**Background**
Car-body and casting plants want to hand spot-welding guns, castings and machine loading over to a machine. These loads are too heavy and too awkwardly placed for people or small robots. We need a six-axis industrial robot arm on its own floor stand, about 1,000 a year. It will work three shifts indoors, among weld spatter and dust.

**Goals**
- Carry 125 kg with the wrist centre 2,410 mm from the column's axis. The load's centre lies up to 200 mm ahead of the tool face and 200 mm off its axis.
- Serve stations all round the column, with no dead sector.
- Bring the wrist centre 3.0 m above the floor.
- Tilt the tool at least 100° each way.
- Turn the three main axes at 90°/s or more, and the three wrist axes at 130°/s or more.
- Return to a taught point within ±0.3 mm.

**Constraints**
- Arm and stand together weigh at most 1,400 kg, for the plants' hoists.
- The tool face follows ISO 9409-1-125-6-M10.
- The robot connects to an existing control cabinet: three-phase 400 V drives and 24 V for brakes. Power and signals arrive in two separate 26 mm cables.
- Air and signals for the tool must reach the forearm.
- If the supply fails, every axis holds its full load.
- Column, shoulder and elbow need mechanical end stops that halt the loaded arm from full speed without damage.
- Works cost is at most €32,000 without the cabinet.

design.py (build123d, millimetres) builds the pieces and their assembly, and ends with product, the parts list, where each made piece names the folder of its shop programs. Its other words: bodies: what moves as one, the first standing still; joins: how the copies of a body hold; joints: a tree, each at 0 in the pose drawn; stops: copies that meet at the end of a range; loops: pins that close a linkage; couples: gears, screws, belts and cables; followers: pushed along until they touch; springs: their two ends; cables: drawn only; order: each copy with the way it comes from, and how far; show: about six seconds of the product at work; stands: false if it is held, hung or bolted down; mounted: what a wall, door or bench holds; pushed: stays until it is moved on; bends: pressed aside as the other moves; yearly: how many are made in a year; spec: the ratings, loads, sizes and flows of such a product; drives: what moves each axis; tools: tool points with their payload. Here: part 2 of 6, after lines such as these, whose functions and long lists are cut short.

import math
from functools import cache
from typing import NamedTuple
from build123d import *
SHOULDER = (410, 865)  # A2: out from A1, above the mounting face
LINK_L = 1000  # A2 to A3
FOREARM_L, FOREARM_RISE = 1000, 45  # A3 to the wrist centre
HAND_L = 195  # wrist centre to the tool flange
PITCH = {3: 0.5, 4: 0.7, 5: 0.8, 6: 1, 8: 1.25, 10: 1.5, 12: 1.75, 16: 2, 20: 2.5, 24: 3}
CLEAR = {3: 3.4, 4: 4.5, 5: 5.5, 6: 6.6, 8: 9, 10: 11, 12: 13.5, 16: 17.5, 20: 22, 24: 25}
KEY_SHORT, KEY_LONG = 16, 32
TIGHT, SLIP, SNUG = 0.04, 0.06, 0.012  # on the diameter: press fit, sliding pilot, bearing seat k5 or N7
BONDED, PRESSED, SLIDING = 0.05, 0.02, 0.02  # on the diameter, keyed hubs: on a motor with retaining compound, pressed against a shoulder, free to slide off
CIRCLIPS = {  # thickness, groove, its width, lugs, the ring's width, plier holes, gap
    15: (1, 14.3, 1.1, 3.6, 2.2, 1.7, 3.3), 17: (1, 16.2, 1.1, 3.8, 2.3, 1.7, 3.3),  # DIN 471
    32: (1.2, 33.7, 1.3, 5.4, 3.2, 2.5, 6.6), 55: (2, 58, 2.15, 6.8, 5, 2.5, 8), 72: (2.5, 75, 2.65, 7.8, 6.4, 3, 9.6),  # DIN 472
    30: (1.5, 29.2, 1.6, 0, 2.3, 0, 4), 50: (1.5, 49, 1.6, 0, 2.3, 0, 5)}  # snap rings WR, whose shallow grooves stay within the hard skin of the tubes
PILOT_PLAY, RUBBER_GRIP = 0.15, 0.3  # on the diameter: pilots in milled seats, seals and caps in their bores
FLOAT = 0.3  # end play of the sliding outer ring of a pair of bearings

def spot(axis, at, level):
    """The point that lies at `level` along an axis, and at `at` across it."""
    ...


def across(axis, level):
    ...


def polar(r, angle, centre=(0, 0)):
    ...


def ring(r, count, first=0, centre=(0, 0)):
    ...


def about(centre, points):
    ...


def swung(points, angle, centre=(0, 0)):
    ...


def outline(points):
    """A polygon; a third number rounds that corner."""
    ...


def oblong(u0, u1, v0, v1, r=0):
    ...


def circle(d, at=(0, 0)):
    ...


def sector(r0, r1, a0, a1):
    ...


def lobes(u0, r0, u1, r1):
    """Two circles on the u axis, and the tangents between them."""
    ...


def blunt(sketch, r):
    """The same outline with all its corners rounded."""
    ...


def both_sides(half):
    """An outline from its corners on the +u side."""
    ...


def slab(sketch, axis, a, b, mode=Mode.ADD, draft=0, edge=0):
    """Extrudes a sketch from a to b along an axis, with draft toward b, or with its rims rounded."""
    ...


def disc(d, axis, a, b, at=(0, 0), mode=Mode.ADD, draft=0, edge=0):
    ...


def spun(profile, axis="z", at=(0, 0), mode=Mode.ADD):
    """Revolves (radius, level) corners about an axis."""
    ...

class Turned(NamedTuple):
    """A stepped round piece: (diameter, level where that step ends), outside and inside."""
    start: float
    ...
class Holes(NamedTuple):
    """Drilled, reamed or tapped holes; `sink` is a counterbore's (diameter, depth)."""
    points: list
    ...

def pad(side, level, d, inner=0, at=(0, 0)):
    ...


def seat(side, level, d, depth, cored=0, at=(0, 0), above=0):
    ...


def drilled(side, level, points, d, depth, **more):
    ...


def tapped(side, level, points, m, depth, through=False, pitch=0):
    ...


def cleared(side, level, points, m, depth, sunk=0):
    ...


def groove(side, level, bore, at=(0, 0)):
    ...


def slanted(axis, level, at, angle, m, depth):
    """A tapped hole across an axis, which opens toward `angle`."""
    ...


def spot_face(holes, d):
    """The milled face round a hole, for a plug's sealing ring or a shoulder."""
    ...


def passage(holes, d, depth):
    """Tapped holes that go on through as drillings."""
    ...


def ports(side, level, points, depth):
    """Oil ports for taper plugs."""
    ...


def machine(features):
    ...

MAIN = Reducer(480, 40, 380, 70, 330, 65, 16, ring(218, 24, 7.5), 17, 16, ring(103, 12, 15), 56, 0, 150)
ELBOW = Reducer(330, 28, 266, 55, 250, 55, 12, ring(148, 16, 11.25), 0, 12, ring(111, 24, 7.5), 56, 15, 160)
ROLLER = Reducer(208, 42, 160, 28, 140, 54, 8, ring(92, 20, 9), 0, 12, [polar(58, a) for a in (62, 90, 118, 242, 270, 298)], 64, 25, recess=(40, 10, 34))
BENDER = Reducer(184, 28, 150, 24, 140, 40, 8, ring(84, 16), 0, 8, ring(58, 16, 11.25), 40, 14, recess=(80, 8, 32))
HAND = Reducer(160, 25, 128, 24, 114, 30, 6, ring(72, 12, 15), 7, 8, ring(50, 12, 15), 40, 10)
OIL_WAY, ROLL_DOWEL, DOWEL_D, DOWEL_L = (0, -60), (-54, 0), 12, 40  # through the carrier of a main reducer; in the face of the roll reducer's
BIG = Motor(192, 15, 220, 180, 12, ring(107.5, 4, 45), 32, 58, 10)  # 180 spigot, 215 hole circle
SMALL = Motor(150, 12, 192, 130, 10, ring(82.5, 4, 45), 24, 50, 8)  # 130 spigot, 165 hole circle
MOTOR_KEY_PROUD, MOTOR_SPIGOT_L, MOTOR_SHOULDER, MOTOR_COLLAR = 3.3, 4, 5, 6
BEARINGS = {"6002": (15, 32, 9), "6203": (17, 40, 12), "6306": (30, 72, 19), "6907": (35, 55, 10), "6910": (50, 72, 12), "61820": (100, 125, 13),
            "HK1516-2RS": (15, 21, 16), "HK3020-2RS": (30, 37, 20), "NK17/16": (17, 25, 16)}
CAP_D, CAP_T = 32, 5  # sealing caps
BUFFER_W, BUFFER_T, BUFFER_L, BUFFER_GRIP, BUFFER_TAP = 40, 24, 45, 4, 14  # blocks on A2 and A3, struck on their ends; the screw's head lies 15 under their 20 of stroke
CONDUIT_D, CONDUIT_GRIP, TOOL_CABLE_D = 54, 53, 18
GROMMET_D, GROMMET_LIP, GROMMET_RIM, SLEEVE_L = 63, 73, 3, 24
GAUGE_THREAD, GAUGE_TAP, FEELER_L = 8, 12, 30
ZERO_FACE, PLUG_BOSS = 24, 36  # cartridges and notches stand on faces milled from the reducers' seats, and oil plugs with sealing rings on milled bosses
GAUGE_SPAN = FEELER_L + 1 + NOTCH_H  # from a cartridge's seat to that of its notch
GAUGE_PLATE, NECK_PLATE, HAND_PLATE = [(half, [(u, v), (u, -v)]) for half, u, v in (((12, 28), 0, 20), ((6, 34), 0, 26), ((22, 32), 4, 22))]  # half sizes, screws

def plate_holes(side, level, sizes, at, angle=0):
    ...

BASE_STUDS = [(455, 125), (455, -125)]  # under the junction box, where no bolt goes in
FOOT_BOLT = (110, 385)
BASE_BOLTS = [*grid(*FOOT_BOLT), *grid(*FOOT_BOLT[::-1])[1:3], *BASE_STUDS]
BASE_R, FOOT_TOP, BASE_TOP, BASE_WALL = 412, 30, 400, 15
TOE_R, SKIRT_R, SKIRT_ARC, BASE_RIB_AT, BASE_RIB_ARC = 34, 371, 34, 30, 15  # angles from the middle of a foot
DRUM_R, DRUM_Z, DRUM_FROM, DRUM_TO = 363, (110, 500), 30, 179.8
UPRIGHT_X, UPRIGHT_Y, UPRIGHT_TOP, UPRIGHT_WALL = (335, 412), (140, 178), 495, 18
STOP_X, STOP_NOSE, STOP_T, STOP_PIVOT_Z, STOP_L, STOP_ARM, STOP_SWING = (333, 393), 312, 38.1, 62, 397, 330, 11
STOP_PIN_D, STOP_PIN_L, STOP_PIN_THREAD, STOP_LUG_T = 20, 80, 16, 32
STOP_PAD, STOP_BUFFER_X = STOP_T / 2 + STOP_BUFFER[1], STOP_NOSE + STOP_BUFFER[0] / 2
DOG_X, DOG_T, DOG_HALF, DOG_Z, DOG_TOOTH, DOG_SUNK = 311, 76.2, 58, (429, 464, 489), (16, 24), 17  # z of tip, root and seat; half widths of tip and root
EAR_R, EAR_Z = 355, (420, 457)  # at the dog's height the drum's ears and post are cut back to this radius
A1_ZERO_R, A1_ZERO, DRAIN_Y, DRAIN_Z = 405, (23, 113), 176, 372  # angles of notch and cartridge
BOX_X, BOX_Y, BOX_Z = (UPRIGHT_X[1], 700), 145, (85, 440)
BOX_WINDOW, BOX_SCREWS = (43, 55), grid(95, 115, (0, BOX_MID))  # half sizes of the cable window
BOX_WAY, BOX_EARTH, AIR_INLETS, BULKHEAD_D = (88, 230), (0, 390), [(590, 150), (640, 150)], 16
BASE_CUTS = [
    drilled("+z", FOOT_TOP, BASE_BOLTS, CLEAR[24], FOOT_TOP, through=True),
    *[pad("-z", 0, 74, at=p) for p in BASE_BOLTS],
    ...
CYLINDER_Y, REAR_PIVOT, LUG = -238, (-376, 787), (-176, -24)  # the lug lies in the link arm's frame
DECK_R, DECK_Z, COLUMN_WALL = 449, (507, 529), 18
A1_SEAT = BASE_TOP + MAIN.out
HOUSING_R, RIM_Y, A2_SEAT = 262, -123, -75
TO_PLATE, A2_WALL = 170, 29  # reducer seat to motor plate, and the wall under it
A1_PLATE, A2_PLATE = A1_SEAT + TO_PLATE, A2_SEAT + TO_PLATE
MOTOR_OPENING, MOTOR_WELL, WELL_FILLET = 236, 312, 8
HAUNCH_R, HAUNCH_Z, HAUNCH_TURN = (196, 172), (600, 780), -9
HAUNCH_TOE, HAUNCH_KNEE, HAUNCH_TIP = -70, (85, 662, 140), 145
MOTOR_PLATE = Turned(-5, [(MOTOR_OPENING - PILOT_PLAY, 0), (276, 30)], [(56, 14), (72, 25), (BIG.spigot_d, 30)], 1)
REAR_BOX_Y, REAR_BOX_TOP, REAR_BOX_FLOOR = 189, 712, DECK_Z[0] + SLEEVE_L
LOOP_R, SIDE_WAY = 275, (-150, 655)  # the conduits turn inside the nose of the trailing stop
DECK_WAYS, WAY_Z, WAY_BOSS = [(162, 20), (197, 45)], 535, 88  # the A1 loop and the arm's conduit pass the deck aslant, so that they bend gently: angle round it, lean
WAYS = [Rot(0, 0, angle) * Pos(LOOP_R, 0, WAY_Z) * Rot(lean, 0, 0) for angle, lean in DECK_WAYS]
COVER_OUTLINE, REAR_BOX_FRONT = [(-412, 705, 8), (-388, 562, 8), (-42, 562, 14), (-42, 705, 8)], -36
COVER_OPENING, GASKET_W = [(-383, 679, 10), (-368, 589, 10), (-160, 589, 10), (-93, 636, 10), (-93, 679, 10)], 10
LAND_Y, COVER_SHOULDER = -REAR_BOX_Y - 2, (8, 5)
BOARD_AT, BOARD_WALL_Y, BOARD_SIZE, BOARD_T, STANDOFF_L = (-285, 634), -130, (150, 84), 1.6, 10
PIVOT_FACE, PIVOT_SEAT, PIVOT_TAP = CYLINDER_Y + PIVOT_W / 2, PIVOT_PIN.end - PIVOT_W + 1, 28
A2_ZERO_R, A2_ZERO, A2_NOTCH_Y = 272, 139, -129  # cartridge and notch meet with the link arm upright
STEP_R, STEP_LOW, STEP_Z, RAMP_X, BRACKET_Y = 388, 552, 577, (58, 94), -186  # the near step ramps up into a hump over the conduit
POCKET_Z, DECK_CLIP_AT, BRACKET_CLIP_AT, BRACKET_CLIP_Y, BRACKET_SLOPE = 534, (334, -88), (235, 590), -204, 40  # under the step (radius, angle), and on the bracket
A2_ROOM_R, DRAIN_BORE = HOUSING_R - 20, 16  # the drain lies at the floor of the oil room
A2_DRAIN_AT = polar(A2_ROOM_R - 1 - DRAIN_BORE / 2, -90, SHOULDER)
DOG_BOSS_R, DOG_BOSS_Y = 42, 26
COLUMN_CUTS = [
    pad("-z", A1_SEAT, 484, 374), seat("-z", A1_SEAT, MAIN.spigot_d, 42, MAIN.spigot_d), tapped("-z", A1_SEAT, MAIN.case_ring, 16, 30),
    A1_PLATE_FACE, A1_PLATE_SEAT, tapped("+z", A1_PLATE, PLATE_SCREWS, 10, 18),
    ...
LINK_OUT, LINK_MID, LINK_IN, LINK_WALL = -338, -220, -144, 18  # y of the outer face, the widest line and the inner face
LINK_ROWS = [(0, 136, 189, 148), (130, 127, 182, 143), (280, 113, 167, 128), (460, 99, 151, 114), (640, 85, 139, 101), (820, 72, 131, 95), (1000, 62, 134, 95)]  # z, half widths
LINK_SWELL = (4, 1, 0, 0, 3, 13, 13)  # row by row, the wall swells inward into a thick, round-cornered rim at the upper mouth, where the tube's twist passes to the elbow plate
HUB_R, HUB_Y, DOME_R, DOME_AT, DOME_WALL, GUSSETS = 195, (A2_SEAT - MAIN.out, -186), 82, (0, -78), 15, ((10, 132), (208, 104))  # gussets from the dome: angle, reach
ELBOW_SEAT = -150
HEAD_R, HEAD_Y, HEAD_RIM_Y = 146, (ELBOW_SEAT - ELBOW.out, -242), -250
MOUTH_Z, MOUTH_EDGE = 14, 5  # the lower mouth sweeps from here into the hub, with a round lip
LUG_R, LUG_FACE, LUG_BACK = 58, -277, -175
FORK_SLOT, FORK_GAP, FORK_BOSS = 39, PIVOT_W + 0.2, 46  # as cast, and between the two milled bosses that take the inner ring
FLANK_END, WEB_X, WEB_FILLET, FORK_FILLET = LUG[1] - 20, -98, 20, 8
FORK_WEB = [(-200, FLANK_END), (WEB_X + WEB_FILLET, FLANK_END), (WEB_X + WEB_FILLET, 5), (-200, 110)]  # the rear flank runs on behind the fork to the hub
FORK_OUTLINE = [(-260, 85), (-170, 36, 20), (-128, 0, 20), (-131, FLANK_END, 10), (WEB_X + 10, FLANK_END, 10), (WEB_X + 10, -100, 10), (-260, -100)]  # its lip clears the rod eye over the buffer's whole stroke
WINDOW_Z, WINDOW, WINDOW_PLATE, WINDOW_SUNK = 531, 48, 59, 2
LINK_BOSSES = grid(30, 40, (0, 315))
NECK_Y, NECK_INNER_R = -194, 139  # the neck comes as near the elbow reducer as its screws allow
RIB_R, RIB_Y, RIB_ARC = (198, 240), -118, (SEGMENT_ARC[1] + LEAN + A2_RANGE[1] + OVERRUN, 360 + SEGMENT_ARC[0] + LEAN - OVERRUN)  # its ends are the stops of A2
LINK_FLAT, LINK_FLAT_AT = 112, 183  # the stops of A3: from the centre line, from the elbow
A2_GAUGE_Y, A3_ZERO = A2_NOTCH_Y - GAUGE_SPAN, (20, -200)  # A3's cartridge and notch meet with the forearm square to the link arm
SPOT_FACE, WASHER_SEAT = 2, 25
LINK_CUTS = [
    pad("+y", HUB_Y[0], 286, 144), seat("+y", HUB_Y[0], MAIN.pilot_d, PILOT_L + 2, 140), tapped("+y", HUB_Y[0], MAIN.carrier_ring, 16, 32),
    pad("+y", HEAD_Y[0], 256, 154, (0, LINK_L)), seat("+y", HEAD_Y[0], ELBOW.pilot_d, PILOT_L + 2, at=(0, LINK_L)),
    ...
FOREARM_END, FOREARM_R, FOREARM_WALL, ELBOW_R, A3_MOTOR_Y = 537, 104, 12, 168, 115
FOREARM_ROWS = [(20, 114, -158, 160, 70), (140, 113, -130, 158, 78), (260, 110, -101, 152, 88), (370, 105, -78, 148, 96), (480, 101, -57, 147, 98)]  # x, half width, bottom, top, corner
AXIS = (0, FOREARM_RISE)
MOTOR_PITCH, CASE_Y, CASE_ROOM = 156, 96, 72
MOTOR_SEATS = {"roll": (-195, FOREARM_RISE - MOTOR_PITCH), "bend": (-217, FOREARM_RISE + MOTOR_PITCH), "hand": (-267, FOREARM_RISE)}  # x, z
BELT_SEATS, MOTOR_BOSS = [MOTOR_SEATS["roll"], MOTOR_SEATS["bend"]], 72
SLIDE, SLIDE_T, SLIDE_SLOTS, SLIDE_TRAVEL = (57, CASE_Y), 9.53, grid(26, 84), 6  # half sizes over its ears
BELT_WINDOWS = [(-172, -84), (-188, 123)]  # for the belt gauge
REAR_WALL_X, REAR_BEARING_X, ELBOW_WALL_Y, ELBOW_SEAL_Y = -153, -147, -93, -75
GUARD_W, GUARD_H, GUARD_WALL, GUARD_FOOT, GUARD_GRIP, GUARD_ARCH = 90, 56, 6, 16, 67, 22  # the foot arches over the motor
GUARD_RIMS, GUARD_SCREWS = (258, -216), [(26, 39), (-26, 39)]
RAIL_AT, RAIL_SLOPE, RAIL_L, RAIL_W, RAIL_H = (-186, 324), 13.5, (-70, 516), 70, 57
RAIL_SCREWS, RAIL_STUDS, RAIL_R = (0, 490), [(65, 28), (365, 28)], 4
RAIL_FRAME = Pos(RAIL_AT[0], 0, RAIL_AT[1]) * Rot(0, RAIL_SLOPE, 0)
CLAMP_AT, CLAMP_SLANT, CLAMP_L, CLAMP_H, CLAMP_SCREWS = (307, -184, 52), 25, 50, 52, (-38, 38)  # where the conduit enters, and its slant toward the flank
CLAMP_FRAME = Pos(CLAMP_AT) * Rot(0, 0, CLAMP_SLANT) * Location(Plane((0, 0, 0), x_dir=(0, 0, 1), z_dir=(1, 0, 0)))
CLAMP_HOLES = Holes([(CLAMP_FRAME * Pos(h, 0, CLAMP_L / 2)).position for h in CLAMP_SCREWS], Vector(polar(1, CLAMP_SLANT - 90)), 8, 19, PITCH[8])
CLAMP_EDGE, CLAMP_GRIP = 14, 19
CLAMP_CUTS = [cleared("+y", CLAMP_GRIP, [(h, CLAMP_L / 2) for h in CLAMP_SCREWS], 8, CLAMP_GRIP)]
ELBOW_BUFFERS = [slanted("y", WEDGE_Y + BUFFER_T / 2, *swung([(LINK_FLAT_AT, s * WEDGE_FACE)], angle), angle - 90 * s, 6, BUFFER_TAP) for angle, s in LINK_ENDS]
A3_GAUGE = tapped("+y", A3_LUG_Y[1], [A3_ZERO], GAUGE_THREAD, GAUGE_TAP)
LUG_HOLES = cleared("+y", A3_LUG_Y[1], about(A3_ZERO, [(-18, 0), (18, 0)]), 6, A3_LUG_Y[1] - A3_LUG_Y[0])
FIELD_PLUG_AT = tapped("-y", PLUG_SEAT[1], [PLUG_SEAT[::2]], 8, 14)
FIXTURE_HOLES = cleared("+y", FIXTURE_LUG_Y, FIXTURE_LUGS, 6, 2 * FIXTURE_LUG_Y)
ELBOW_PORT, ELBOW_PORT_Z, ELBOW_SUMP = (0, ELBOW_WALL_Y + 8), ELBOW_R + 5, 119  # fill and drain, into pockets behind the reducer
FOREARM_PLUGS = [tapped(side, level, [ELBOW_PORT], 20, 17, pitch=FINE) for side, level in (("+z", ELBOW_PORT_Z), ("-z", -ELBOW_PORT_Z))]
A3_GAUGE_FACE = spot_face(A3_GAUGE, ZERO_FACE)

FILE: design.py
FOREARM_EARTH = Holes([(CLAMP_FRAME * Pos(28, -26, CLAMP_L)).position], Vector(polar(1, CLAMP_SLANT)), 6, 14, PITCH[6])
GUARD_HOLES = [cleared("-x", x, [(y, rim + math.copysign(h, rim)) for y, h in GUARD_SCREWS], 8, GUARD_GRIP) for (x, _), rim in zip(BELT_SEATS[::-1], GUARD_RIMS)]
FOREARM_CUTS = [
    pad("-y", ELBOW_SEAT, 340, 260), seat("-y", ELBOW_SEAT, ELBOW.spigot_d, ELBOW_WALL_Y - ELBOW_SEAT, 41), seat("-y", ELBOW_WALL_Y, 47, ELBOW_SEAL_Y - ELBOW_WALL_Y, 38),
    tapped("-y", ELBOW_SEAT, ELBOW.case_ring, 12, 25), *ELBOW_BUFFERS, CLAMP_HOLES, A3_GAUGE_FACE, *passage(A3_GAUGE, CLEAR[6], LUG_HOLES.depth), LUG_HOLES, FIXTURE_HOLES, FIELD_PLUG_AT,
    pad("+y", A3_MOTOR_Y, 300, 174), seat("+y", A3_MOTOR_Y, BIG.spigot_d, 5, 120), tapped("+y", A3_MOTOR_Y, BIG.holes, BIG.screw, 20, True),
    *[f for plug in FOREARM_PLUGS for f in (spot_face(plug, PLUG_BOSS + 1), *passage(plug, 10, ELBOW_PORT_Z - ELBOW_SUMP))], FOREARM_EARTH, *[seat("+y", CASE_Y, CAP_D, 27, at=at) for at in BELT_WINDOWS],
    pad("+x", FOREARM_END, 212, 144, AXIS), seat("+x", FOREARM_END, 150, 6, 124, AXIS), tapped("+x", FOREARM_END, about(AXIS, ROLLER.case_ring), 8, 21),
    pad("-x", MOTOR_SEATS["hand"][0], 196, 124, AXIS), seat("-x", MOTOR_SEATS["hand"][0], SMALL.spigot_d, 6, 116, AXIS), tapped("-x", MOTOR_SEATS["hand"][0], about(AXIS, SMALL.holes), SMALL.screw, 21),
    *[tapped("-x", x, [(y, z + h) for h, y in SLIDE_SLOTS], 8, 17) for x, z in BELT_SEATS],
    seat("-x", REAR_WALL_X, 72 - SNUG, REAR_BEARING_X + BEARINGS["6910"][2] - REAR_WALL_X, 65, AXIS), groove("-x", REAR_BEARING_X, 72, AXIS), *GUARD_HOLES,
    Holes([(RAIL_FRAME * Pos(x, 0, 0)).position for x in RAIL_SCREWS], Vector(math.sin(math.radians(RAIL_SLOPE)), 0, math.cos(math.radians(RAIL_SLOPE))), 10, 20, PITCH[10])]

# ---------------------------------------------------------------- drive shafts, pulleys and gears
SPLINE_M, SPLINE_Z, SPLINE_L, SPLINE_PLAY = 1.5, 20, 33, 0.1
HAND_SQUARE, HAND_SQUARE_L, SQUARE_PLAY = 12, 16, 0.1  # DIN 79, on the rear end of the hand shaft
PINION_GAP, PINION_SOCKET, PINION_KEYWAY = MOTOR_SHOULDER, 58, 46
PINION_LOCK = tapped("+y", 25, [(0, 34)], 6, 9, True)  # a set screw, square to the key, holds each pinion endwise
RELIEF_W = 5  # a blind keyway runs out into a turned groove, in which the slotting tool drops its chips


def pinion(length):
    bore = BIG.shaft_d + BONDED / 2
    return Turned(0, [(50, 66), (34, length - SPLINE_L - 15), (25, length - SPLINE_L), (SPLINE_M * (SPLINE_Z + 2), length)],
                  [(bore, PINION_KEYWAY), (40.5, PINION_KEYWAY + RELIEF_W), (bore, PINION_SOCKET), (0, length)])


MAIN_PINION = pinion(TO_PLATE + MOTOR_PLATE.end - PINION_GAP - MAIN.spigot_l + 5 + SPLINE_L)
ELBOW_PINION = pinion(A3_MOTOR_Y - ELBOW_SEAT - PINION_GAP - ELBOW.spigot_l + 5 + SPLINE_L)
BELT_PITCH, BELT_W, BELT_T, PULLEY_W, PULLEY_FLANGE = 8, 15, 2.2, 18.5, 1.5  # HTD 8M
PITCH_LINE, GROOVE_DEPTH, GROOVE_ROOT, GROOVE_FLANK, GROOVE_TIP = 0.69, 3.6, 2.65, 8, 0.9  # groove H8M of ISO 13050: depth, root radius, flank angle, tip radius
REAR_TEETH, WRIST_TEETH = 30, 24
MITRE_M, MITRE_Z, MITRE_FACE, MITRE_TOE, MITRE_BACK, MITRE_BOSS, MITRE_PLAY = 2, 30, 11, 24, 42, 4, 0.16
HAND_D, INNER_D, TUBE_D, HOLLOW_D, OUTER_D, BUSH_L = 15, 17, 30, 35, 50, 20
STATIONS = {"bend": -263, "hand": -171}  # cross shafts, from the wrist centre: 1 mm nearer than their belts are long for
ROLL_SEAT, THROAT_X, THROAT_BEARING_X = -374, -122, -139
ROLL_FACE = ROLL_SEAT + ROLLER.out
ROLL_BELT_X, BEND_BELT_X = -175, -197  # from A3
HAND_BELT_Y, BEND_BELT_Y, BELT_EDGE = 107.5, 129, (PULLEY_W - BELT_W) / 2
SHAFT_END = BEND_BELT_Y + PULLEY_W
GEAR_KEY = (MITRE_TOE + MITRE_BACK) / 2


def pulley_r(teeth):
    return teeth * BELT_PITCH / 2 / math.pi - PITCH_LINE


def pulley_blank(teeth, bore, hub_d=0, hub_l=0):
    """A hub lies behind the flange."""
    return Turned(-hub_l, [(hub_d, 0)] * bool(hub_l) + [(round(2 * pulley_r(teeth)) + 6, PULLEY_FLANGE), (2 * pulley_r(teeth), PULLEY_W)], [(bore, PULLEY_W)], 0.3)


class Shaft(NamedTuple):
    """Ground stock with a lead-in at each end: key seats (middle, length), circlips (the face that they hold, the side that they lie on), bearing seats (from, to)."""
    d: float
    bore: float
    start: float
    end: float
    keys: list
    clips: list
    seats: list = []

    @property
    def grooves(self):
        d, width = CIRCLIPS[self.d][1:3]
        return [(d, *sorted((face, face + side * width))) for face, side in self.clips]


def between(start, width):
    """A circlip on each side of a hub."""
    return [(start, -1), (start + width, 1)]


SHAFT_LEAD, SEAT_STEP, SEAT_L = (0.5, 1.5), 1, 21  # a lead-in's depth and length; bearing seats lie this far over the bore
COUPLING_X, COUPLING_KEYWAY, COUPLING_SOCKET = MOTOR_SEATS["hand"][0] + MOTOR_SHOULDER, 38, 46
COUPLING = Turned(0, [(44, 61)], [(SMALL.shaft_d + BONDED, COUPLING_KEYWAY), (32.5, COUPLING_KEYWAY + RELIEF_W), (SMALL.shaft_d + BONDED, COUPLING_SOCKET), (HAND_SQUARE - 0.5, 61)])  # keyed on the motor; the hand shaft's square slides in it
BEND_APEX, HAND_APEX, STEADY_X = FOREARM_L + STATIONS["bend"], FOREARM_L + STATIONS["hand"], 280  # an unloaded bush at mid-span keeps the hand shaft from whirling
TUBE_BEARING_X = FOREARM_L + ROLL_FACE + 1
ROLL_END, BEND_TUBE_END = 633, BEND_APEX + MITRE_BACK + 5
ROLL_SHAFT = Shaft(OUTER_D, 36, ROLL_BELT_X, ROLL_END, [(ROLL_BELT_X + 11, KEY_SHORT), (ROLL_END - 16, KEY_SHORT)], [(REAR_BEARING_X + BEARINGS["6910"][2], 1)],
                   [(ROLL_BELT_X, ROLL_BELT_X + SEAT_L), (ROLL_END - 4, ROLL_END)])
BEND_TUBE = Shaft(TUBE_D, 20, BEND_BELT_X, BEND_TUBE_END, [(BEND_BELT_X + 10, KEY_SHORT), (BEND_APEX + GEAR_KEY, KEY_SHORT)],
                  [(BEND_BELT_X + PULLEY_W, 1), *between(TUBE_BEARING_X, BEARINGS["6306"][2]), *between(BEND_APEX + MITRE_TOE, MITRE_BACK - MITRE_TOE)],
                  [(BEND_BELT_X, BEND_BELT_X + SEAT_L), (BEND_TUBE_END - SEAT_L, BEND_TUBE_END)])
HAND_SHAFT = Shaft(HAND_D, 0, COUPLING_X + COUPLING_SOCKET + 1, FOREARM_L + THROAT_X - 3.5, [(HAND_APEX - GEAR_KEY, KEY_SHORT)],
                   [(HAND_APEX - MITRE_BACK, -1), *between(FOREARM_L + THROAT_BEARING_X, BEARINGS["6002"][2])])

# ---------------------------------------------------------------- wrist: from the wrist centre
ROLL_SEAMS, SEAM_W = (545, 612), 1.1
ROLL_HOUSING = Turned(FOREARM_END - 5, [(150 - PILOT_PLAY, FOREARM_END), *[step for x in ROLL_SEAMS for step in ((2 * FOREARM_R, x), (2 * FOREARM_R - 1.2, x + SEAM_W))], (2 * FOREARM_R, FOREARM_L + ROLL_SEAT)],
                      [(72, 540), (58, 546), (140, 596), (ROLLER.spigot_d, FOREARM_L + ROLL_SEAT)], 1)
ROLL_PORTS = [*ports("+y", FOREARM_R, [(0, 570)], 35), *ports("-y", -FOREARM_R, [(0, 570)], 35)]  # oil fill and drain
# Two ties on the roll housing keep the air hoses out of the wrist's sweep: one carries the coupling, and the other, on the far side, both hoses
TIE_W, TIE_T, TIE_HEAD, TIE_EYE_T = 4.8, 1.3, 10, 4
TIE_HOLES = [slanted("z", x, polar(FOREARM_R, angle), angle, 5, 10) for x, angle in ((594, -90), (600, 54))]
HOSE_PARK = slanted("z", 570, (FOREARM_R, 0), 0, 10, 11)  # a blind port, in which the tool's hose is parked
ROLL_HOUSING_CUTS = [cleared("+z", ROLL_HOUSING.end, ROLLER.case_ring, 8, ROLL_HOUSING.end - FOREARM_END), *ROLL_PORTS, *TIE_HOLES, HOSE_PARK]
# Toothed idlers on eccentrics run inside the two wrist belts: they give 1.4 mm of slack or take up as much
IDLER_AT, IDLER_THROW, IDLER_HUB, IDLER_GRIP = [(-78, 13), (-116, -16)], 7, 34, 10.5
IDLER_TURNS, IDLER_POST = (0, 17), 14  # each eccentric's turn from mid travel; the outer one's post stands in the inner belt's loop, 5 mm clear of its teeth
IDLER_SCREWS = [polar(IDLER_THROW, turn, at) for at, turn in zip(IDLER_AT, IDLER_TURNS)]
NECK_R, CHEEK_R, CHEEK_PAD_R, CHEEK_OUT, FORK_Y, COVER_Y = 78, 81, 72, -132, (-107, 88), 106
WRIST_ROWS = [(-300, -76, 76, 76, 73), (-250, -82, 88, 78, 68), (-200, -108, 100, 84, 56), (-150, -125, 104, 86, 42), (-100, -130, 104, 84, 28), (-50, -130, 104, 81, 16), (0, -131, 104, 79, 10)]  # x, y from, y to, half height, corner
BEND_SEAT, HAND_SEAT = -64, 150
BEND_FACE = BEND_SEAT - BENDER.out
NECK_CAP_X, NECK_CAP_Y, NECK_CAP_D = -252, -95, 62
BODY_GRIP, WRIST_WALL, CHEEK_SEAT = 130, 15, CHEEK_OUT + 8
COVER_LOBES, COVER_REAR, COVER_H, COVER_WALL, COVER_BEVEL, COVER_SUNK = (-250, 70, 0, 80), -309, 51, 6, 12, 16
LID_SCREWS = [(x, s * z) for x, z in ((-296, 41), (-245, 61), (-176, 64), (-107, 67), (-38, 70), (36, 61)) for s in (1, -1)] + [(71, 0)]
NECK_PLATE_AT, HAND_PLATE_AT, HAND_FLAT_Y = (-316, 0), (123, 0), 80
# In the cartridges and the journal the bearing by the gear is pressed in and takes its thrust; the other one's outer ring slides in an H7 seat
CARTRIDGE_FAR, JOURNAL_FAR = COVER_Y - BEARINGS["6203"][2], COVER_Y - BEARINGS["6907"][2]
CARTRIDGE = Turned(MITRE_BACK + MITRE_BOSS, [(66 - SLIP, COVER_Y - 6), (90, COVER_Y)], [(40 - SNUG, 58), (35, 67), (32, CARTRIDGE_FAR - FLOAT), (40 + SNUG, COVER_Y)])
CARTRIDGE_R = 39.5
CARTRIDGE_CUTS = [cleared("+z", COVER_Y, ring(CARTRIDGE_R, 4), 5, 6)]
CROSS_SHAFT = Turned(MITRE_TOE, [(INNER_D + SNUG, CARTRIDGE.inside[0][1]), (22, CARTRIDGE_FAR), (INNER_D + SNUG, COVER_Y),
                                 (CIRCLIPS[INNER_D][1], COVER_Y + CIRCLIPS[INNER_D][2]), (INNER_D + SNUG, SHAFT_END)])
CROSS_KEYS = [(middle, KEY_SHORT) for middle in (GEAR_KEY, HAND_BELT_Y + 10, BEND_BELT_Y + 9)]
BEND_SLEEVE = (BEND_SEAT - BENDER.input_end, BENDER.input_end + BENDER.spigot_l - 1)  # the reducer's input: where it begins, its length
BEND_SHAFT = Shaft(INNER_D, 0, BEND_SLEEVE[0] - 5, SHAFT_END + 1.5, [(BEND_SLEEVE[0] + BEND_SLEEVE[1] / 2, KEY_LONG), CROSS_KEYS[2]], [*between(*BEND_SLEEVE), (BEND_BELT_Y, -1)])
JOURNAL = Turned(58, [(100 - SLIP, 86), (98, 89.15), (100 + SNUG, COVER_Y)], [(55 - SNUG, 68), (47, 77), (44, JOURNAL_FAR - FLOAT), (55 + SNUG, COVER_Y)])
JOURNAL_SCREWS = ring(41, 6, 30)
JOURNAL_CUTS = [cleared("+z", COVER_Y, JOURNAL_SCREWS, 6, COVER_Y - JOURNAL.start, 7)]
HOLLOW_END = HAND_BELT_Y + PULLEY_W
HOLLOW_SHAFT = Turned(MITRE_TOE, [(TUBE_D + SNUG, MITRE_BACK), (40, JOURNAL.start), (HOLLOW_D + SNUG, HOLLOW_END)], [(20, HOLLOW_END - SEAT_L), (25, HOLLOW_END)])
HOLLOW_KEYS = {TUBE_D: [(GEAR_KEY, KEY_SHORT)], HOLLOW_D: [(HOLLOW_END - 10, KEY_SHORT)]}
# The pilot centres A5's reducer in the fork; a puller's claws go under the rim of its head
CHEEK_PILOT = Turned(CHEEK_OUT, [(96, CHEEK_SEAT - 3), (87, CHEEK_SEAT), (BENDER.recess[0] + 2 * TIGHT, BEND_FACE - 3), (BENDER.recess[0] - 2, BEND_FACE + 0.15), (BENDER.recess[0] - SLIDING, BEND_FACE + 7)], edge=1)
FLANGE_BACK = HAND_SEAT + HAND.out
TOOL_FLANGE = Turned(FLANGE_BACK - 3, [(160, HAND_L)], [(HAND.carrier_d, FLANGE_BACK), (30, HAND_L - 8), (80, HAND_L)], 1)  # rim, holes, pin and pilot of ISO 9409-1-125-6-M10
TOOL_R, FLANGE_SUNK = 62.5, 8.5
TOOL_FLANGE_CUTS = [tapped("+z", HAND_L, ring(TOOL_R, 6, 30), 10, HAND_L - TOOL_FLANGE.start, True), drilled("+z", HAND_L, [(TOOL_R, 0)], 10, HAND_L - TOOL_FLANGE.start, through=True, reamed=True),
                    cleared("+z", HAND_L, HAND.carrier_ring, 8, HAND_L - FLANGE_BACK, FLANGE_SUNK)]
A4_ZERO, A5_ZERO_R, A5_ZERO, A6_ZERO = (0, -96), 84, 56.25, (133, 0)  # cartridges and notches meet with the wrist straight
A4_GAUGE_X, A6_GAUGE_Y = ROLL_SEAT + ROLLER.flange_t + GAUGE_SPAN, -HAND.carrier_d / 2 - FEELER_L - 1
A4_GAUGE, A5_GAUGE, A6_GAUGE = [tapped(side, level, [at], GAUGE_THREAD, GAUGE_TAP) for side, level, at in (("+x", A4_GAUGE_X, A4_ZERO), ("-y", CHEEK_OUT, polar(A5_ZERO_R, A5_ZERO)), ("-y", A6_GAUGE_Y, A6_ZERO))]
A4_GAUGE_FACE, A6_PAD = spot_face(A4_GAUGE, 19), pad("-y", A6_GAUGE_Y, 70, at=A6_ZERO)
THROAT_ROWS = [(0, -119, 26), (24, -127, 36), (48, -144, 54), (72, -160, 74), (96, -186, 92)]  # the hollow between the cheeks: height, x of its floor, corner
# On each slope of the throat a rubber buffer plugs the three screw bores; the hand meets its boss just past the range of A5
THROAT_SLOPE, PAD_SEAT, PAD_T, PAD_TOP, PAD_SIZE, PAD_Z, PAD_BOSS = 32, -100, 4, -80, (43, 20), 55, 34  # levels square to the slope, from the wrist centre
PEG_END = ROLL_FACE + BODY_GRIP + 15
WRIST_PORTS = [*ports("+z", 84, [(-190, -62)], 22), *ports("-z", -84, [(-190, -62)], 22)]  # oil fill and drain
HOLDER_THREADS = [tapped("-z", z, [at], 8, 10) for at, z in (((-184, 42), -88), ((-236, 74), -80))]  # in two bosses on the underside, for the user's hose holders
BODY_HOLES = cleared("-x", ROLL_FACE, ROLLER.carrier_ring, 12, BODY_GRIP)
BODY_SINKS = drilled("+x", THROAT_X, ROLLER.carrier_ring, WASHER_SEAT, THROAT_X - ROLL_FACE - BODY_GRIP)
CHEEK_BORE = seat("-y", CHEEK_SEAT, BENDER.recess[0], BEND_FACE - CHEEK_SEAT, BENDER.recess[0])
WRIST_CUTS = [
    pad("-x", ROLL_FACE - 4, 160, 134), seat("-x", ROLL_FACE - 4, ROLLER.carrier_d, 4, 66), seat("-x", ROLL_FACE, 72 - SNUG, 20, 66),
    BODY_HOLES, BODY_SINKS, drilled("-x", ROLL_FACE, [ROLL_DOWEL], DOWEL_D, DOWEL_L / 2 + 1, reamed=True), *WRIST_PORTS, *HOLDER_THREADS,
    seat("+x", THROAT_X, CAP_D - SNUG, THROAT_X - THROAT_BEARING_X, 26), groove("+x", THROAT_BEARING_X + BEARINGS["6002"][2], CAP_D),
    A4_GAUGE_FACE, *passage(A4_GAUGE, CLEAR[6], A4_GAUGE_X - ROLL_FACE), spot_face(A5_GAUGE, ZERO_FACE), *passage(A5_GAUGE, CLEAR[6], FORK_Y[0] - CHEEK_OUT), plate_holes("+y", COVER_Y, NECK_PLATE, NECK_PLATE_AT),
    *[f for x, turn in zip(STATIONS.values(), (45, 0)) for f in (seat("+y", COVER_Y, 90.5, 6, 60, (x, 0)), seat("+y", COVER_Y - 6, 66, 56, 66, (x, 0)), tapped("+y", COVER_Y - 6, ring(CARTRIDGE_R, 4, turn, (x, 0)), 5, 12))],
    seat("+y", COVER_Y, 125 - SNUG, 13, 116), tapped("+y", COVER_Y, LID_SCREWS, 6, 12), tapped("+y", COVER_Y, IDLER_SCREWS, 8, COVER_Y - FORK_Y[1] + 10, True),
    seat("-y", NECK_CAP_Y, NECK_CAP_D, 9, 54, (NECK_CAP_X, 0)), pad("-y", CHEEK_SEAT, 138, 74), CHEEK_BORE, cleared("-y", CHEEK_SEAT, BENDER.carrier_ring, 8, BEND_FACE - CHEEK_SEAT)]
SWING_FAR = 84
SWING_PORTS = [f for side, s in (("+z", 1), ("-z", -1)) for at, level, deep in (((0, 20), 82, 50), ((114, 0), 77.5, 34)) for f in ports(side, s * level, [at], deep)]  # oil fill and drain for the rooms of A5 and A6
SWING_CUTS = [
    pad("-y", BEND_SEAT, BENDER.flange_d + 2, BENDER.spigot_d - 6), seat("-y", BEND_SEAT, BENDER.spigot_d, BENDER.spigot_l + 2, 66), tapped("-y", BEND_SEAT, BENDER.case_ring, 8, 19), A6_PAD,
    *passage(A6_GAUGE, CLEAR[6], -A6_GAUGE_Y - HAND.spigot_d / 2), plate_holes("-y", A6_GAUGE_Y, GAUGE_PLATE, A6_ZERO), plate_holes("+y", HAND_FLAT_Y, HAND_PLATE, HAND_PLATE_AT), *SWING_PORTS,
    seat("+y", SWING_FAR, 100, SWING_FAR - JOURNAL.start, 66), tapped("+y", JOURNAL.start, JOURNAL_SCREWS, 6, 16),
    pad("+x", HAND_SEAT, HAND.flange_d + 4, HAND.spigot_d - 6), seat("+x", HAND_SEAT, HAND.spigot_d, HAND.spigot_l + 2, 86), tapped("+x", HAND_SEAT, HAND.case_ring, 6, 14),
    seat("+x", HAND_SEAT - HAND.spigot_l - 2, 92, 24, 60), seat("+x", COVER_Y - 6, 66, 56, 66), tapped("+x", COVER_Y - 6, ring(CARTRIDGE_R, 4, 45), 5, 12)]
COVER_CUTS = [cleared("+y", COVER_H, LID_SCREWS, 6, COVER_H, COVER_SUNK)]

# ---------------------------------------------------------------- castings: the outer body, the room inside, and the piece
@cache
def base_body():
    with BuildPart() as rib:
        slab(blunt(sector(DRUM_R - 16, BASE_R - 0.5, -BASE_RIB_ARC / 2, BASE_RIB_ARC / 2), 16), "z", 20, DRUM_Z[0])
        spun([(300, 20), (BASE_R - 1, 20), (BASE_R - 4, 90, 20), (SKIRT_R - 2, DRUM_Z[0] - 2), (300, DRUM_Z[0] - 2)], mode=Mode.INTERSECT)
    with BuildPart() as body:
        spun([(0, 3), (BASE_R, 3), (BASE_R, FOOT_TOP - 2, 6), (345, FOOT_TOP - 2), (330, 18), (232, 18, 20), (172, BASE_TOP - 45, 30), (172, BASE_TOP), (0, BASE_TOP)])
        for turn in (90, 180, 270):  # feet, each with a skirt and two ribs
            slab(Rot(0, 0, turn - 90) * Pos(0, FOOT_BOLT[1]) * lobes(-FOOT_BOLT[0], TOE_R, FOOT_BOLT[0], TOE_R), "z", 3, FOOT_TOP - 2)
            slab(sector(DRUM_R - 18, SKIRT_R, turn - SKIRT_ARC, turn + SKIRT_ARC), "z", 20, DRUM_Z[0])
            for side in (1, -1):
                add(Rot(0, 0, turn + side * BASE_RIB_AT) * rib.part)
        slab(Rot(0, 0, -90) * both_sides([(200, 296), (274, 306), (BASE_STUDS[0][1] + 16, BASE_STUDS[0][0] + TOE_R, TOE_R)]) - circle(700), "z", 3, FOOT_TOP - 2)  # the front foot runs out of the rim
        slab(oblong(-30, 30, 10, STOP_PIVOT_Z + 28, 6), "x", UPRIGHT_X[1] - STOP_PIN_L - STOP_LUG_T, UPRIGHT_X[1] - STOP_PIN_L)  # lug for the trailing stop
        disc(PLUG_BOSS, "y", 160, DRAIN_Y, (0, DRAIN_Z))
        for at in BASE_BOLTS:
            disc(60, "z", 0, 10, at)
            disc(44, "z", 10, FOOT_TOP, at)
        for side in (1, -1):  # upright: two posts, with ears for the drum
            slab(oblong(*UPRIGHT_X, *sorted(side * y for y in UPRIGHT_Y), 6), "z", 20, UPRIGHT_TOP)
            slab(sector(DRUM_R - 18, DRUM_R, *sorted((side * 22, side * 38))), "z", DRUM_Z[0], EAR_Z[1])
            slab(outline([(400, 16), (430, 16), (430, 56, 14), (400, 76)]), "y", side * 156, side * 176, edge=5)
            slab(sector(DRUM_R - 18, SKIRT_R, *sorted((side * 8, side * 24))), "z", 20, DRUM_Z[0])
            for reach, mode in ((STOP_PAD + 22, Mode.ADD), (0, Mode.SUBTRACT)):  # pad for the buffer
                corners = [(side * u, STOP_ARM + v) for u, v in ((STOP_PAD, -42), (reach, -42), (reach, 42), (STOP_PAD, 42))]
                slab(outline(swung(corners, -side * STOP_SWING, (0, STOP_PIVOT_Z))), "x", STOP_NOSE - 2, UPRIGHT_X[1] - UPRIGHT_WALL, mode)
        slab(sector(DRUM_R - 18, DRUM_R, 171, 189), "z", 100, EAR_Z[1])  # rear post for the drum
        slab(sector(DRUM_R - 5, DRUM_R, 171, 189), "z", EAR_Z[1], UPRIGHT_TOP)  # backs the seam, outside the dog's way
        disc(2 * EAR_R, "z", EAR_Z[0], EAR_Z[1], mode=Mode.SUBTRACT)
        slab(oblong(UPRIGHT_X[1] - UPRIGHT_WALL, UPRIGHT_X[1], -150, 150), "z", 20, BOX_Z[1])
        slab(centred(BOX_WINDOW, BOX_WAY, 20), "x", 380, 420, Mode.SUBTRACT)
    return body.part


@cache
def base_room():
    with BuildPart() as room:
        spun([(0, 0), (219, 0), (172 - BASE_WALL, BASE_TOP - 48, 20), (80, BASE_TOP - 48, 6), (70, BASE_TOP - 24, 6), (0, BASE_TOP - 24)])
        slab(oblong(-18, 18, -OIL_WAY[1] - 20, 100, 12), "z", BASE_TOP - 46, BASE_TOP, Mode.SUBTRACT)  # rib for the oil drain
    return room.part


def casting(body, room, cuts):
    with BuildPart() as piece:
        add(body)
        if room:
            add(room, mode=Mode.SUBTRACT)
        machine(cuts)
    return piece.part


def make_base():
    return casting(base_body(), base_room(), BASE_CUTS)


TOWER = [(0, DECK_Z[0] + 5), (246, DECK_Z[0] + 5), (232, 560), (166, A1_PLATE + 14), (0, A1_PLATE + 14)]


@cache
def column_body():
    low, top = DECK_Z
    with BuildPart() as step:
        slab(sector(150, STEP_R, -140, -53), "z", top - 2, STEP_Z + 1, draft=12)
        slab(outline([(-400, top - 2), (400, top - 2), (400, STEP_Z), (RAMP_X[1], STEP_Z, 20), (RAMP_X[0], STEP_LOW, 20), (-400, STEP_LOW)]), "y", -400, 0, Mode.INTERSECT)
        fillet([edge for edge in step.faces().filter_by(GeomType.CONE).sort_by(SortBy.AREA)[-1].edges() if edge.bounding_box().min.Z > top], 5)
    with BuildPart() as haunches:
        foot, head = HAUNCH_Z
        slab(outline([(HAUNCH_TOE, foot), (HAUNCH_R[0], foot), (HAUNCH_R[0], head), (HAUNCH_TIP, head), HAUNCH_KNEE]), "y", -DECK_R, DECK_R)
        spun([(0, foot), *zip(HAUNCH_R, HAUNCH_Z), (0, head)], mode=Mode.INTERSECT)
    with BuildPart() as body:
        spun([(0, A1_SEAT), (241, A1_SEAT), (246, low, 10), (DECK_R, low, 4), (DECK_R, top, 10), (0, top)])
        slab(sector(DECK_R - 25, DECK_R - 6, -100, -58), "z", low - 6, low + 6)
        slab(Pos(DOG_X, 0) * Rot(0, 0, 90) * lobes(-DOG_BOSS_Y, DOG_BOSS_R, DOG_BOSS_Y, DOG_BOSS_R), "z", DOG_Z[2], low + 4)
        disc(ZERO_FACE, "z", top - 2, UPRIGHT_TOP + GAUGE_SPAN, polar(A1_ZERO_R, A1_ZERO[1]))
        spun(TOWER)
        add(Rot(0, 0, HAUNCH_TURN) * haunches.part)
        slab(oblong(-260, REAR_BOX_FRONT + 6, STEP_LOW, REAR_BOX_TOP, 12), "y", -REAR_BOX_Y, -260, Mode.SUBTRACT)  # the tower is cut back for the cover
        slab(sector(150, STEP_R, 54, 140), "z", top - 2, STEP_LOW, draft=20)
        add(step.part)
        slab(outline([(0, top - 12), (392, top - 12), (578, 672), SHOULDER, (240, 1056), (100, 952, 60), (55, 800, 200), (0, 700)]), "y", -118, 80, edge=16)  # neck
        spun([(0, RIM_Y), (HOUSING_R, RIM_Y, 6), (HOUSING_R, 62, 45), (205, A2_PLATE), (0, A2_PLATE)], "y", SHOULDER)
        disc(PLUG_BOSS, "y", 66, A2_PLATE, A2_DRAIN_AT)
        for angle in (52, -33):  # lugs on the rim
            disc(48, "y", -112, -18, polar(HOUSING_R + 6, angle, SHOULDER), edge=12)
        slab(outline([(-389, top - 6), (-428, REAR_BOX_TOP, 10), (REAR_BOX_FRONT, REAR_BOX_TOP, 10), (REAR_BOX_FRONT, top - 6)]), "y", -REAR_BOX_Y, REAR_BOX_Y, edge=4)
        relief = offset(outline([corner[:2] for corner in COVER_OUTLINE]), -2 * GASKET_W) - offset(outline(COVER_OPENING), GASKET_W + 1)
        slab(outline(COVER_OUTLINE) - relief, "y", LAND_Y, 2 - REAR_BOX_Y)  # lands for the cover's rim and its gasket
        slab(outline([(-420, 690), (-444, 800, 40), (-405, 856, 30), (-295, 856, 60), (-135, 690)]), "y", -138, 138, edge=16)
        spun([(0, PIVOT_FACE), (38, PIVOT_FACE), (38, -190), (52, -186), (58, -125), (0, -125)], "y", REAR_PIVOT)
        slab(outline([(88, 596), (104, 590), (190, 668), (180, 682)]), "y", -152, -110)  # rib
        slab(Pos(SHOULDER) * Rot(0, 0, A2_ZERO) * lobes(HOUSING_R - 10, 20, A2_ZERO_R, 13), "y", A2_NOTCH_Y, -96)  # boss for the zero notch
        slab(outline([(195, top - 4), (290, top - 4), (262, 618, 6), (215, 640, 6)]), "y", BRACKET_Y, -110)  # conduit bracket
        disc(MAIN.flange_d + 8, "y", RIM_Y - 20, A2_SEAT, SHOULDER, Mode.SUBTRACT)
        spun([(0, A1_PLATE), (MOTOR_WELL / 2, A1_PLATE, WELL_FILLET), (MOTOR_WELL / 2, 1000), (0, 1000)], mode=Mode.SUBTRACT)
        slab(outline([(*polar(270, -54), 16), polar(470, -57), polar(470, -36), (*polar(320, -30), 24)]), "z", low - 5, STEP_Z + 1, Mode.SUBTRACT)  # conduit way
        disc(24, "y", BRACKET_CLIP_Y, BRACKET_Y + 2, BRACKET_CLIP_AT)
        for place in WAYS:
            extrude(place * circle(WAY_BOSS), -SLEEVE_L)
    return body.part


@cache
def column_room():
    w = COLUMN_WALL
    with BuildPart() as gear_room:
        spun([(0, A1_SEAT), (186, A1_SEAT), (186, 504), (222, 510, 8), (212, 552, 20), (160, 604, 10), (116, 604), (116, A1_PLATE), (0, A1_PLATE)])
        slab(oblong(-260, REAR_BOX_FRONT + 24, STEP_LOW - 13, REAR_BOX_TOP, 20), "y", w + 2 - REAR_BOX_Y, -260, Mode.SUBTRACT)  # wall behind the cover's corner
    with BuildPart() as room:
        slab(outline([(60, 548), (385, 548), (520, 650), SHOULDER, (240, 1030), (116, 942, 50), (72, 800), (60, 760)]), "y", -118 + w, 80 - w)
        slab(outline([(318, 552, 8), (392, 552, 8), (440, 590, 6), (318, 600, 8)]), "y", -119, -90)  # window under the housing
        slab(outline([(-373, REAR_BOX_FLOOR), (-404, 696), (REAR_BOX_FRONT - w, 696), (REAR_BOX_FRONT - w, REAR_BOX_FLOOR)]), "y", w - REAR_BOX_Y, REAR_BOX_Y - w)
        slab(outline([(-400, 680), (-425, 798, 24), (-396, 838, 14), (-302, 838, 44), (-152, 680)]), "y", -120, 120)
        slab(oblong(-420, -190, DECK_Z[0], 697), "y", BOARD_WALL_Y, BOARD_WALL_Y + 14, Mode.SUBTRACT)  # wall for the board
        slab(outline(COVER_OPENING), "y", LAND_Y, w + 1 - REAR_BOX_Y)
        disc(2 * HOUSING_R - 2, "y", RIM_Y, A2_PLATE, SHOULDER, Mode.SUBTRACT)
        spun([(0, 500), (244, 500), (230, 560), (164, A1_PLATE + 13), (0, A1_PLATE + 13)], mode=Mode.SUBTRACT)
        slab(sector(MOTOR_WELL / 2 - 8, MOTOR_WELL / 2 + 14, 100, 260), "z", A1_PLATE - 10, REAR_BOX_TOP + 10, Mode.SUBTRACT)  # shuts the rear box against the motor well
        for place in WAYS:
            extrude(place * circle(WAY_BOSS), -SLEEVE_L, mode=Mode.SUBTRACT)
            extrude(place * circle(GROMMET_D), -3 * SLEEVE_L)
            extrude(place * circle(GROMMET_LIP + 2), 40)
        floor = PIVOT_FACE + PIVOT_SEAT + PIVOT_TAP
        spun([(0, floor), (32, floor, 6), (36, -110), (0, -110)], "y", REAR_PIVOT)
        disc(GROMMET_D, "y", REAR_BOX_Y - w - 2, REAR_BOX_Y, SIDE_WAY)  # way to the motors of A1 and A2
        add(gear_room.part)
        for arc, r, high in (((-135, -50), 364, POCKET_Z), ((59, 135), 364, POCKET_Z), ((-71, -50), 358, STEP_Z - 20)):  # pockets under the steps
            slab(sector(260, r, *arc), "z", DECK_Z[0] - 1, high)
        slab(outline([(218, DECK_Z[0] - 1), (276, DECK_Z[0] - 1), (250, 602, 6), (228, 610, 6)]), "y", -170, -120)
        spun([(0, A2_SEAT), (187, A2_SEAT), (187, -28), (A2_ROOM_R, -28, 12), (A2_ROOM_R, 48, 20), (203, A2_PLATE - A2_WALL), (116, A2_PLATE - A2_WALL), (116, A2_PLATE), (0, A2_PLATE)], "y", SHOULDER)
    return room.part


def make_column():
    return casting(column_body(), column_room(), COLUMN_CUTS)


def link_tube(wall):
    """The six-sided tube of the link arm, whose flanks run on round the hub; or with a wall the room in it."""
    sections = []
    for (z, outer, widest, inner), swell in zip(LINK_ROWS, LINK_SWELL):
        more = swell * bool(wall)
        side = wall + more
        half = [(outer - 0.6 * wall - 1.1 * more, LINK_OUT + wall + 0.3 * more, 30 - wall + 4 * more), (widest + 5 - 1.1 * side, LINK_MID, 70 - wall), (inner - 0.6 * side, LINK_IN - wall, 30 - wall)]
        sections.append(Pos(0, 0, z) * outline(half + [(-x, y, r) for x, y, r in half[::-1]]))
    foot = revolve(sections[0] & oblong(0, 300, -400, 0), Axis.Y, 180, mode=Mode.PRIVATE)
    return loft(sections, mode=Mode.PRIVATE) + foot


def link_mouths():
    """Opens the tube toward the hub and toward the elbow."""
    slab(outline([(-360, -220), (-360, MOUTH_Z), (-268, -40, 130), (-206, -100, 110), (HUB_Y[1] + 8, -160), (-120, -160), (-120, -220)]), "x", -220, 220, Mode.SUBTRACT)
    slab(outline([(-360, 780), (-300, 826, 80), (HEAD_RIM_Y + 2, 940, 120), (HEAD_RIM_Y + 2, 990), (-120, 990), (-120, 1020), (-360, 1020)]), "x", -220, 220, Mode.SUBTRACT)


def dome(wall):
    r, foot = DOME_R - wall, HUB_Y[1] + 2
    spun([(0, foot), (r, foot), (r, foot - 5 - r, r - 2), (0, foot - 5 - r)], "y", DOME_AT)


def link_ends():
    """The hub with its dome, and the elbow plate."""
    spun([(0, HUB_Y[0]), (HUB_R, HUB_Y[0]), (HUB_R - 2, HUB_Y[1], 10), (0, HUB_Y[1])], "y")
    dome(0)
    for angle, reach in GUSSETS:
        web = outline([(60, HUB_Y[1] + 2), (60, HUB_Y[1] - 44), (reach, HUB_Y[1] - 3), (reach, HUB_Y[1] + 2)])
        extrude(Pos(spot("y", DOME_AT, 0)) * Rot(0, -angle, 0) * web, 6, both=True)
    spun([(0, HEAD_Y[0]), (128, HEAD_Y[0]), (128, HEAD_Y[0] - 3), (HEAD_R, HEAD_Y[0] - 3), (HEAD_R, HEAD_RIM_Y, 6), (0, HEAD_RIM_Y)], "y", (0, LINK_L))


@cache
def link_body():
    with BuildPart() as body:
        add(link_tube(0))
        link_mouths()
        lip = [face for face in body.faces() if face.bounding_box().max.Z < MOUTH_Z and abs((out := face.normal_at()).X) < 1e-6 and out.Y < 0 and out.Z < -0.05]
        rims = [edge for face in lip for edge in face.edges()]
        fillet([edge for edge in rims if rims.count(edge) == 1 and edge.bounding_box().min.Y < HUB_Y[1] + 6], MOUTH_EDGE)
        slab(oblong(-260, -60, -220, FLANK_END), "y", HUB_Y[1] + 10, LINK_OUT, Mode.SUBTRACT)  # the rear flank ends at the lug, where the rod swings in
        spun([(0, HEAD_Y[0] - 3), (NECK_INNER_R, HEAD_Y[0] - 3, 8), (NECK_INNER_R, NECK_Y), (ELBOW_R + 10, NECK_Y, 10), (ELBOW_R + 10, -100), (0, -100)], "y", (0, LINK_L), Mode.SUBTRACT)
        link_ends()
        disc(72, "y", LINK_OUT - 1, LUG_FACE, LUG, Mode.SUBTRACT)
        slab(Pos(LUG) * Rot(0, 0, 66) * lobes(0, LUG_R, 95, 34), "y", LUG_FACE, LINK_IN - 2, edge=6)
        ends = [Rot(0, 0, angle) * oblong(0, 300, -BUFFER_L, BUFFER_L) for angle in RIB_ARC]
        slab(sector(*RIB_R, *RIB_ARC) - ends, "y", LINK_IN - 12, RIB_Y)
        slab(sector(HUB_R - 10, RIB_R[1], A2_ZERO, RIB_ARC[1]) - ends, "y", A2_GAUGE_Y, LINK_IN)
        slab(Rot(0, 0, A2_ZERO) * lobes(170, 70, A2_ZERO_R, 34), "y", A2_GAUGE_Y, LINK_IN)  # lug for the zeroing cartridge
        for side in (1, -1):
            slab(oblong(*sorted((side * 88, side * LINK_FLAT)), LINK_L - LINK_FLAT_AT - 26, LINK_L - LINK_FLAT_AT + 22, 2), "y", NECK_Y + 8, LINK_IN)
        for at in LINK_BOSSES:
            disc(30, "y", LINK_OUT + 2, LINK_OUT - 3, at, draft=15)
        rim = WINDOW_PLATE + 12
        slab(oblong(-rim, rim, WINDOW_Z - rim, WINDOW_Z + rim, 20), "y", LINK_OUT + 2, LINK_OUT - 2, draft=30)
        slab(oblong(-rim + 8, rim - 8, WINDOW_Z - rim + 8, WINDOW_Z + rim - 8, 13), "y", LINK_OUT - 5, LINK_OUT + WINDOW_SUNK, Mode.SUBTRACT)
        slab(outline(FORK_OUTLINE), "y", CYLINDER_Y - FORK_SLOT / 2, CYLINDER_Y + FORK_SLOT / 2, Mode.SUBTRACT, edge=FORK_FILLET)  # fork
        for side in (1, -1):
            disc(FORK_BOSS, "y", CYLINDER_Y + side * FORK_GAP / 2, CYLINDER_Y + side * FORK_SLOT / 2, LUG)
    return body.part


@cache
def link_room():
    with BuildPart() as web:
        slab(outline(FORK_WEB), "y", LINK_OUT, LINK_IN)
        slab(oblong(WEB_X, 0, LINK_OUT + LINK_WALL - 1, HUB_Y[1] + 1, WEB_FILLET), "z", -HUB_R, HUB_R, Mode.SUBTRACT)
    with BuildPart() as ends:
        link_ends()
        disc(2 * LUG_R - 2, "y", LUG_FACE, LINK_IN - 2, LUG)
        add(web.part)
        spun([(0, HEAD_RIM_Y), (ELBOW_R + 18, HEAD_RIM_Y, 24), (ELBOW_R + 36, LINK_IN), (0, LINK_IN)], "y", (0, LINK_L))  # the neck's floor
    with BuildPart() as room:
        add(link_tube(LINK_WALL))
        add(ends.part, mode=Mode.SUBTRACT)
        slab(oblong(-WINDOW, WINDOW, WINDOW_Z - WINDOW, WINDOW_Z + WINDOW, 10), "y", LINK_OUT, LINK_OUT + LINK_WALL + 4)
    return room.part


@cache
def link_pockets():
    with BuildPart() as pockets:
        spun([(0, HUB_Y[0]), (70, HUB_Y[0]), (70, HUB_Y[1] + 20, 6), (0, HUB_Y[1] + 20)], "y")
        slab(centred((34, 18), (0, -42), 16), "y", HUB_Y[0], HUB_Y[1])  # way for the dome's core
        dome(DOME_WALL)
        spun([(96, HEAD_Y[1]), (127, HEAD_Y[1]), (138, HEAD_RIM_Y - 25), (0, HEAD_RIM_Y - 25), (0, HEAD_Y[1] - 3), (50, HEAD_Y[1] - 3), (54, HEAD_Y[1] - 5), (93, HEAD_Y[1] - 5)], "y", (0, LINK_L))
        spun([(140, HUB_Y[0] + 1), (181, HUB_Y[0] + 1), (178, HUB_Y[0] - 20, 6), (143, HUB_Y[0] - 20, 6)], "y")
        slab(Pos(LUG) * Rot(0, 0, 66) * lobes(0, LUG_R - 14, 58, 24), "y", HUB_Y[0] + 1, LUG_BACK)
    return pockets.part


def make_link_arm():
    return casting(link_body(), [link_room(), link_pockets()], LINK_CUTS)


def forearm_tube(wall):
    return loft([across("x", x) * oblong(wall - half, half - wall, low + wall, top - wall, r - wall) for x, half, low, top, r in FOREARM_ROWS], mode=Mode.PRIVATE)


def half_collar(side):
    """One half of the round collar that grips the conduit."""
    spun([(0, 0), (CLAMP_H, 0, CLAMP_EDGE), (CLAMP_H, CLAMP_L, CLAMP_EDGE), (0, CLAMP_L)])
    slab(oblong(-60, 60, *sorted((0, -60 * side))), "z", 0, CLAMP_L, Mode.SUBTRACT)
    disc(CONDUIT_GRIP, "z", 0, CLAMP_L, mode=Mode.SUBTRACT)


@cache
def clamp_body():
    with BuildPart() as body:
        half_collar(1)
        for h in CLAMP_SCREWS:  # a scallop for each screw's head
            slab(Pos(h, CLAMP_L / 2) * Rot(0, 0, 180 * (h < 0)) * lobes(0, 8, 20, 9), "y", CLAMP_GRIP, CLAMP_H, Mode.SUBTRACT)
    return body.part


def make_conduit_clamp():
    return casting(clamp_body(), None, CLAMP_CUTS)
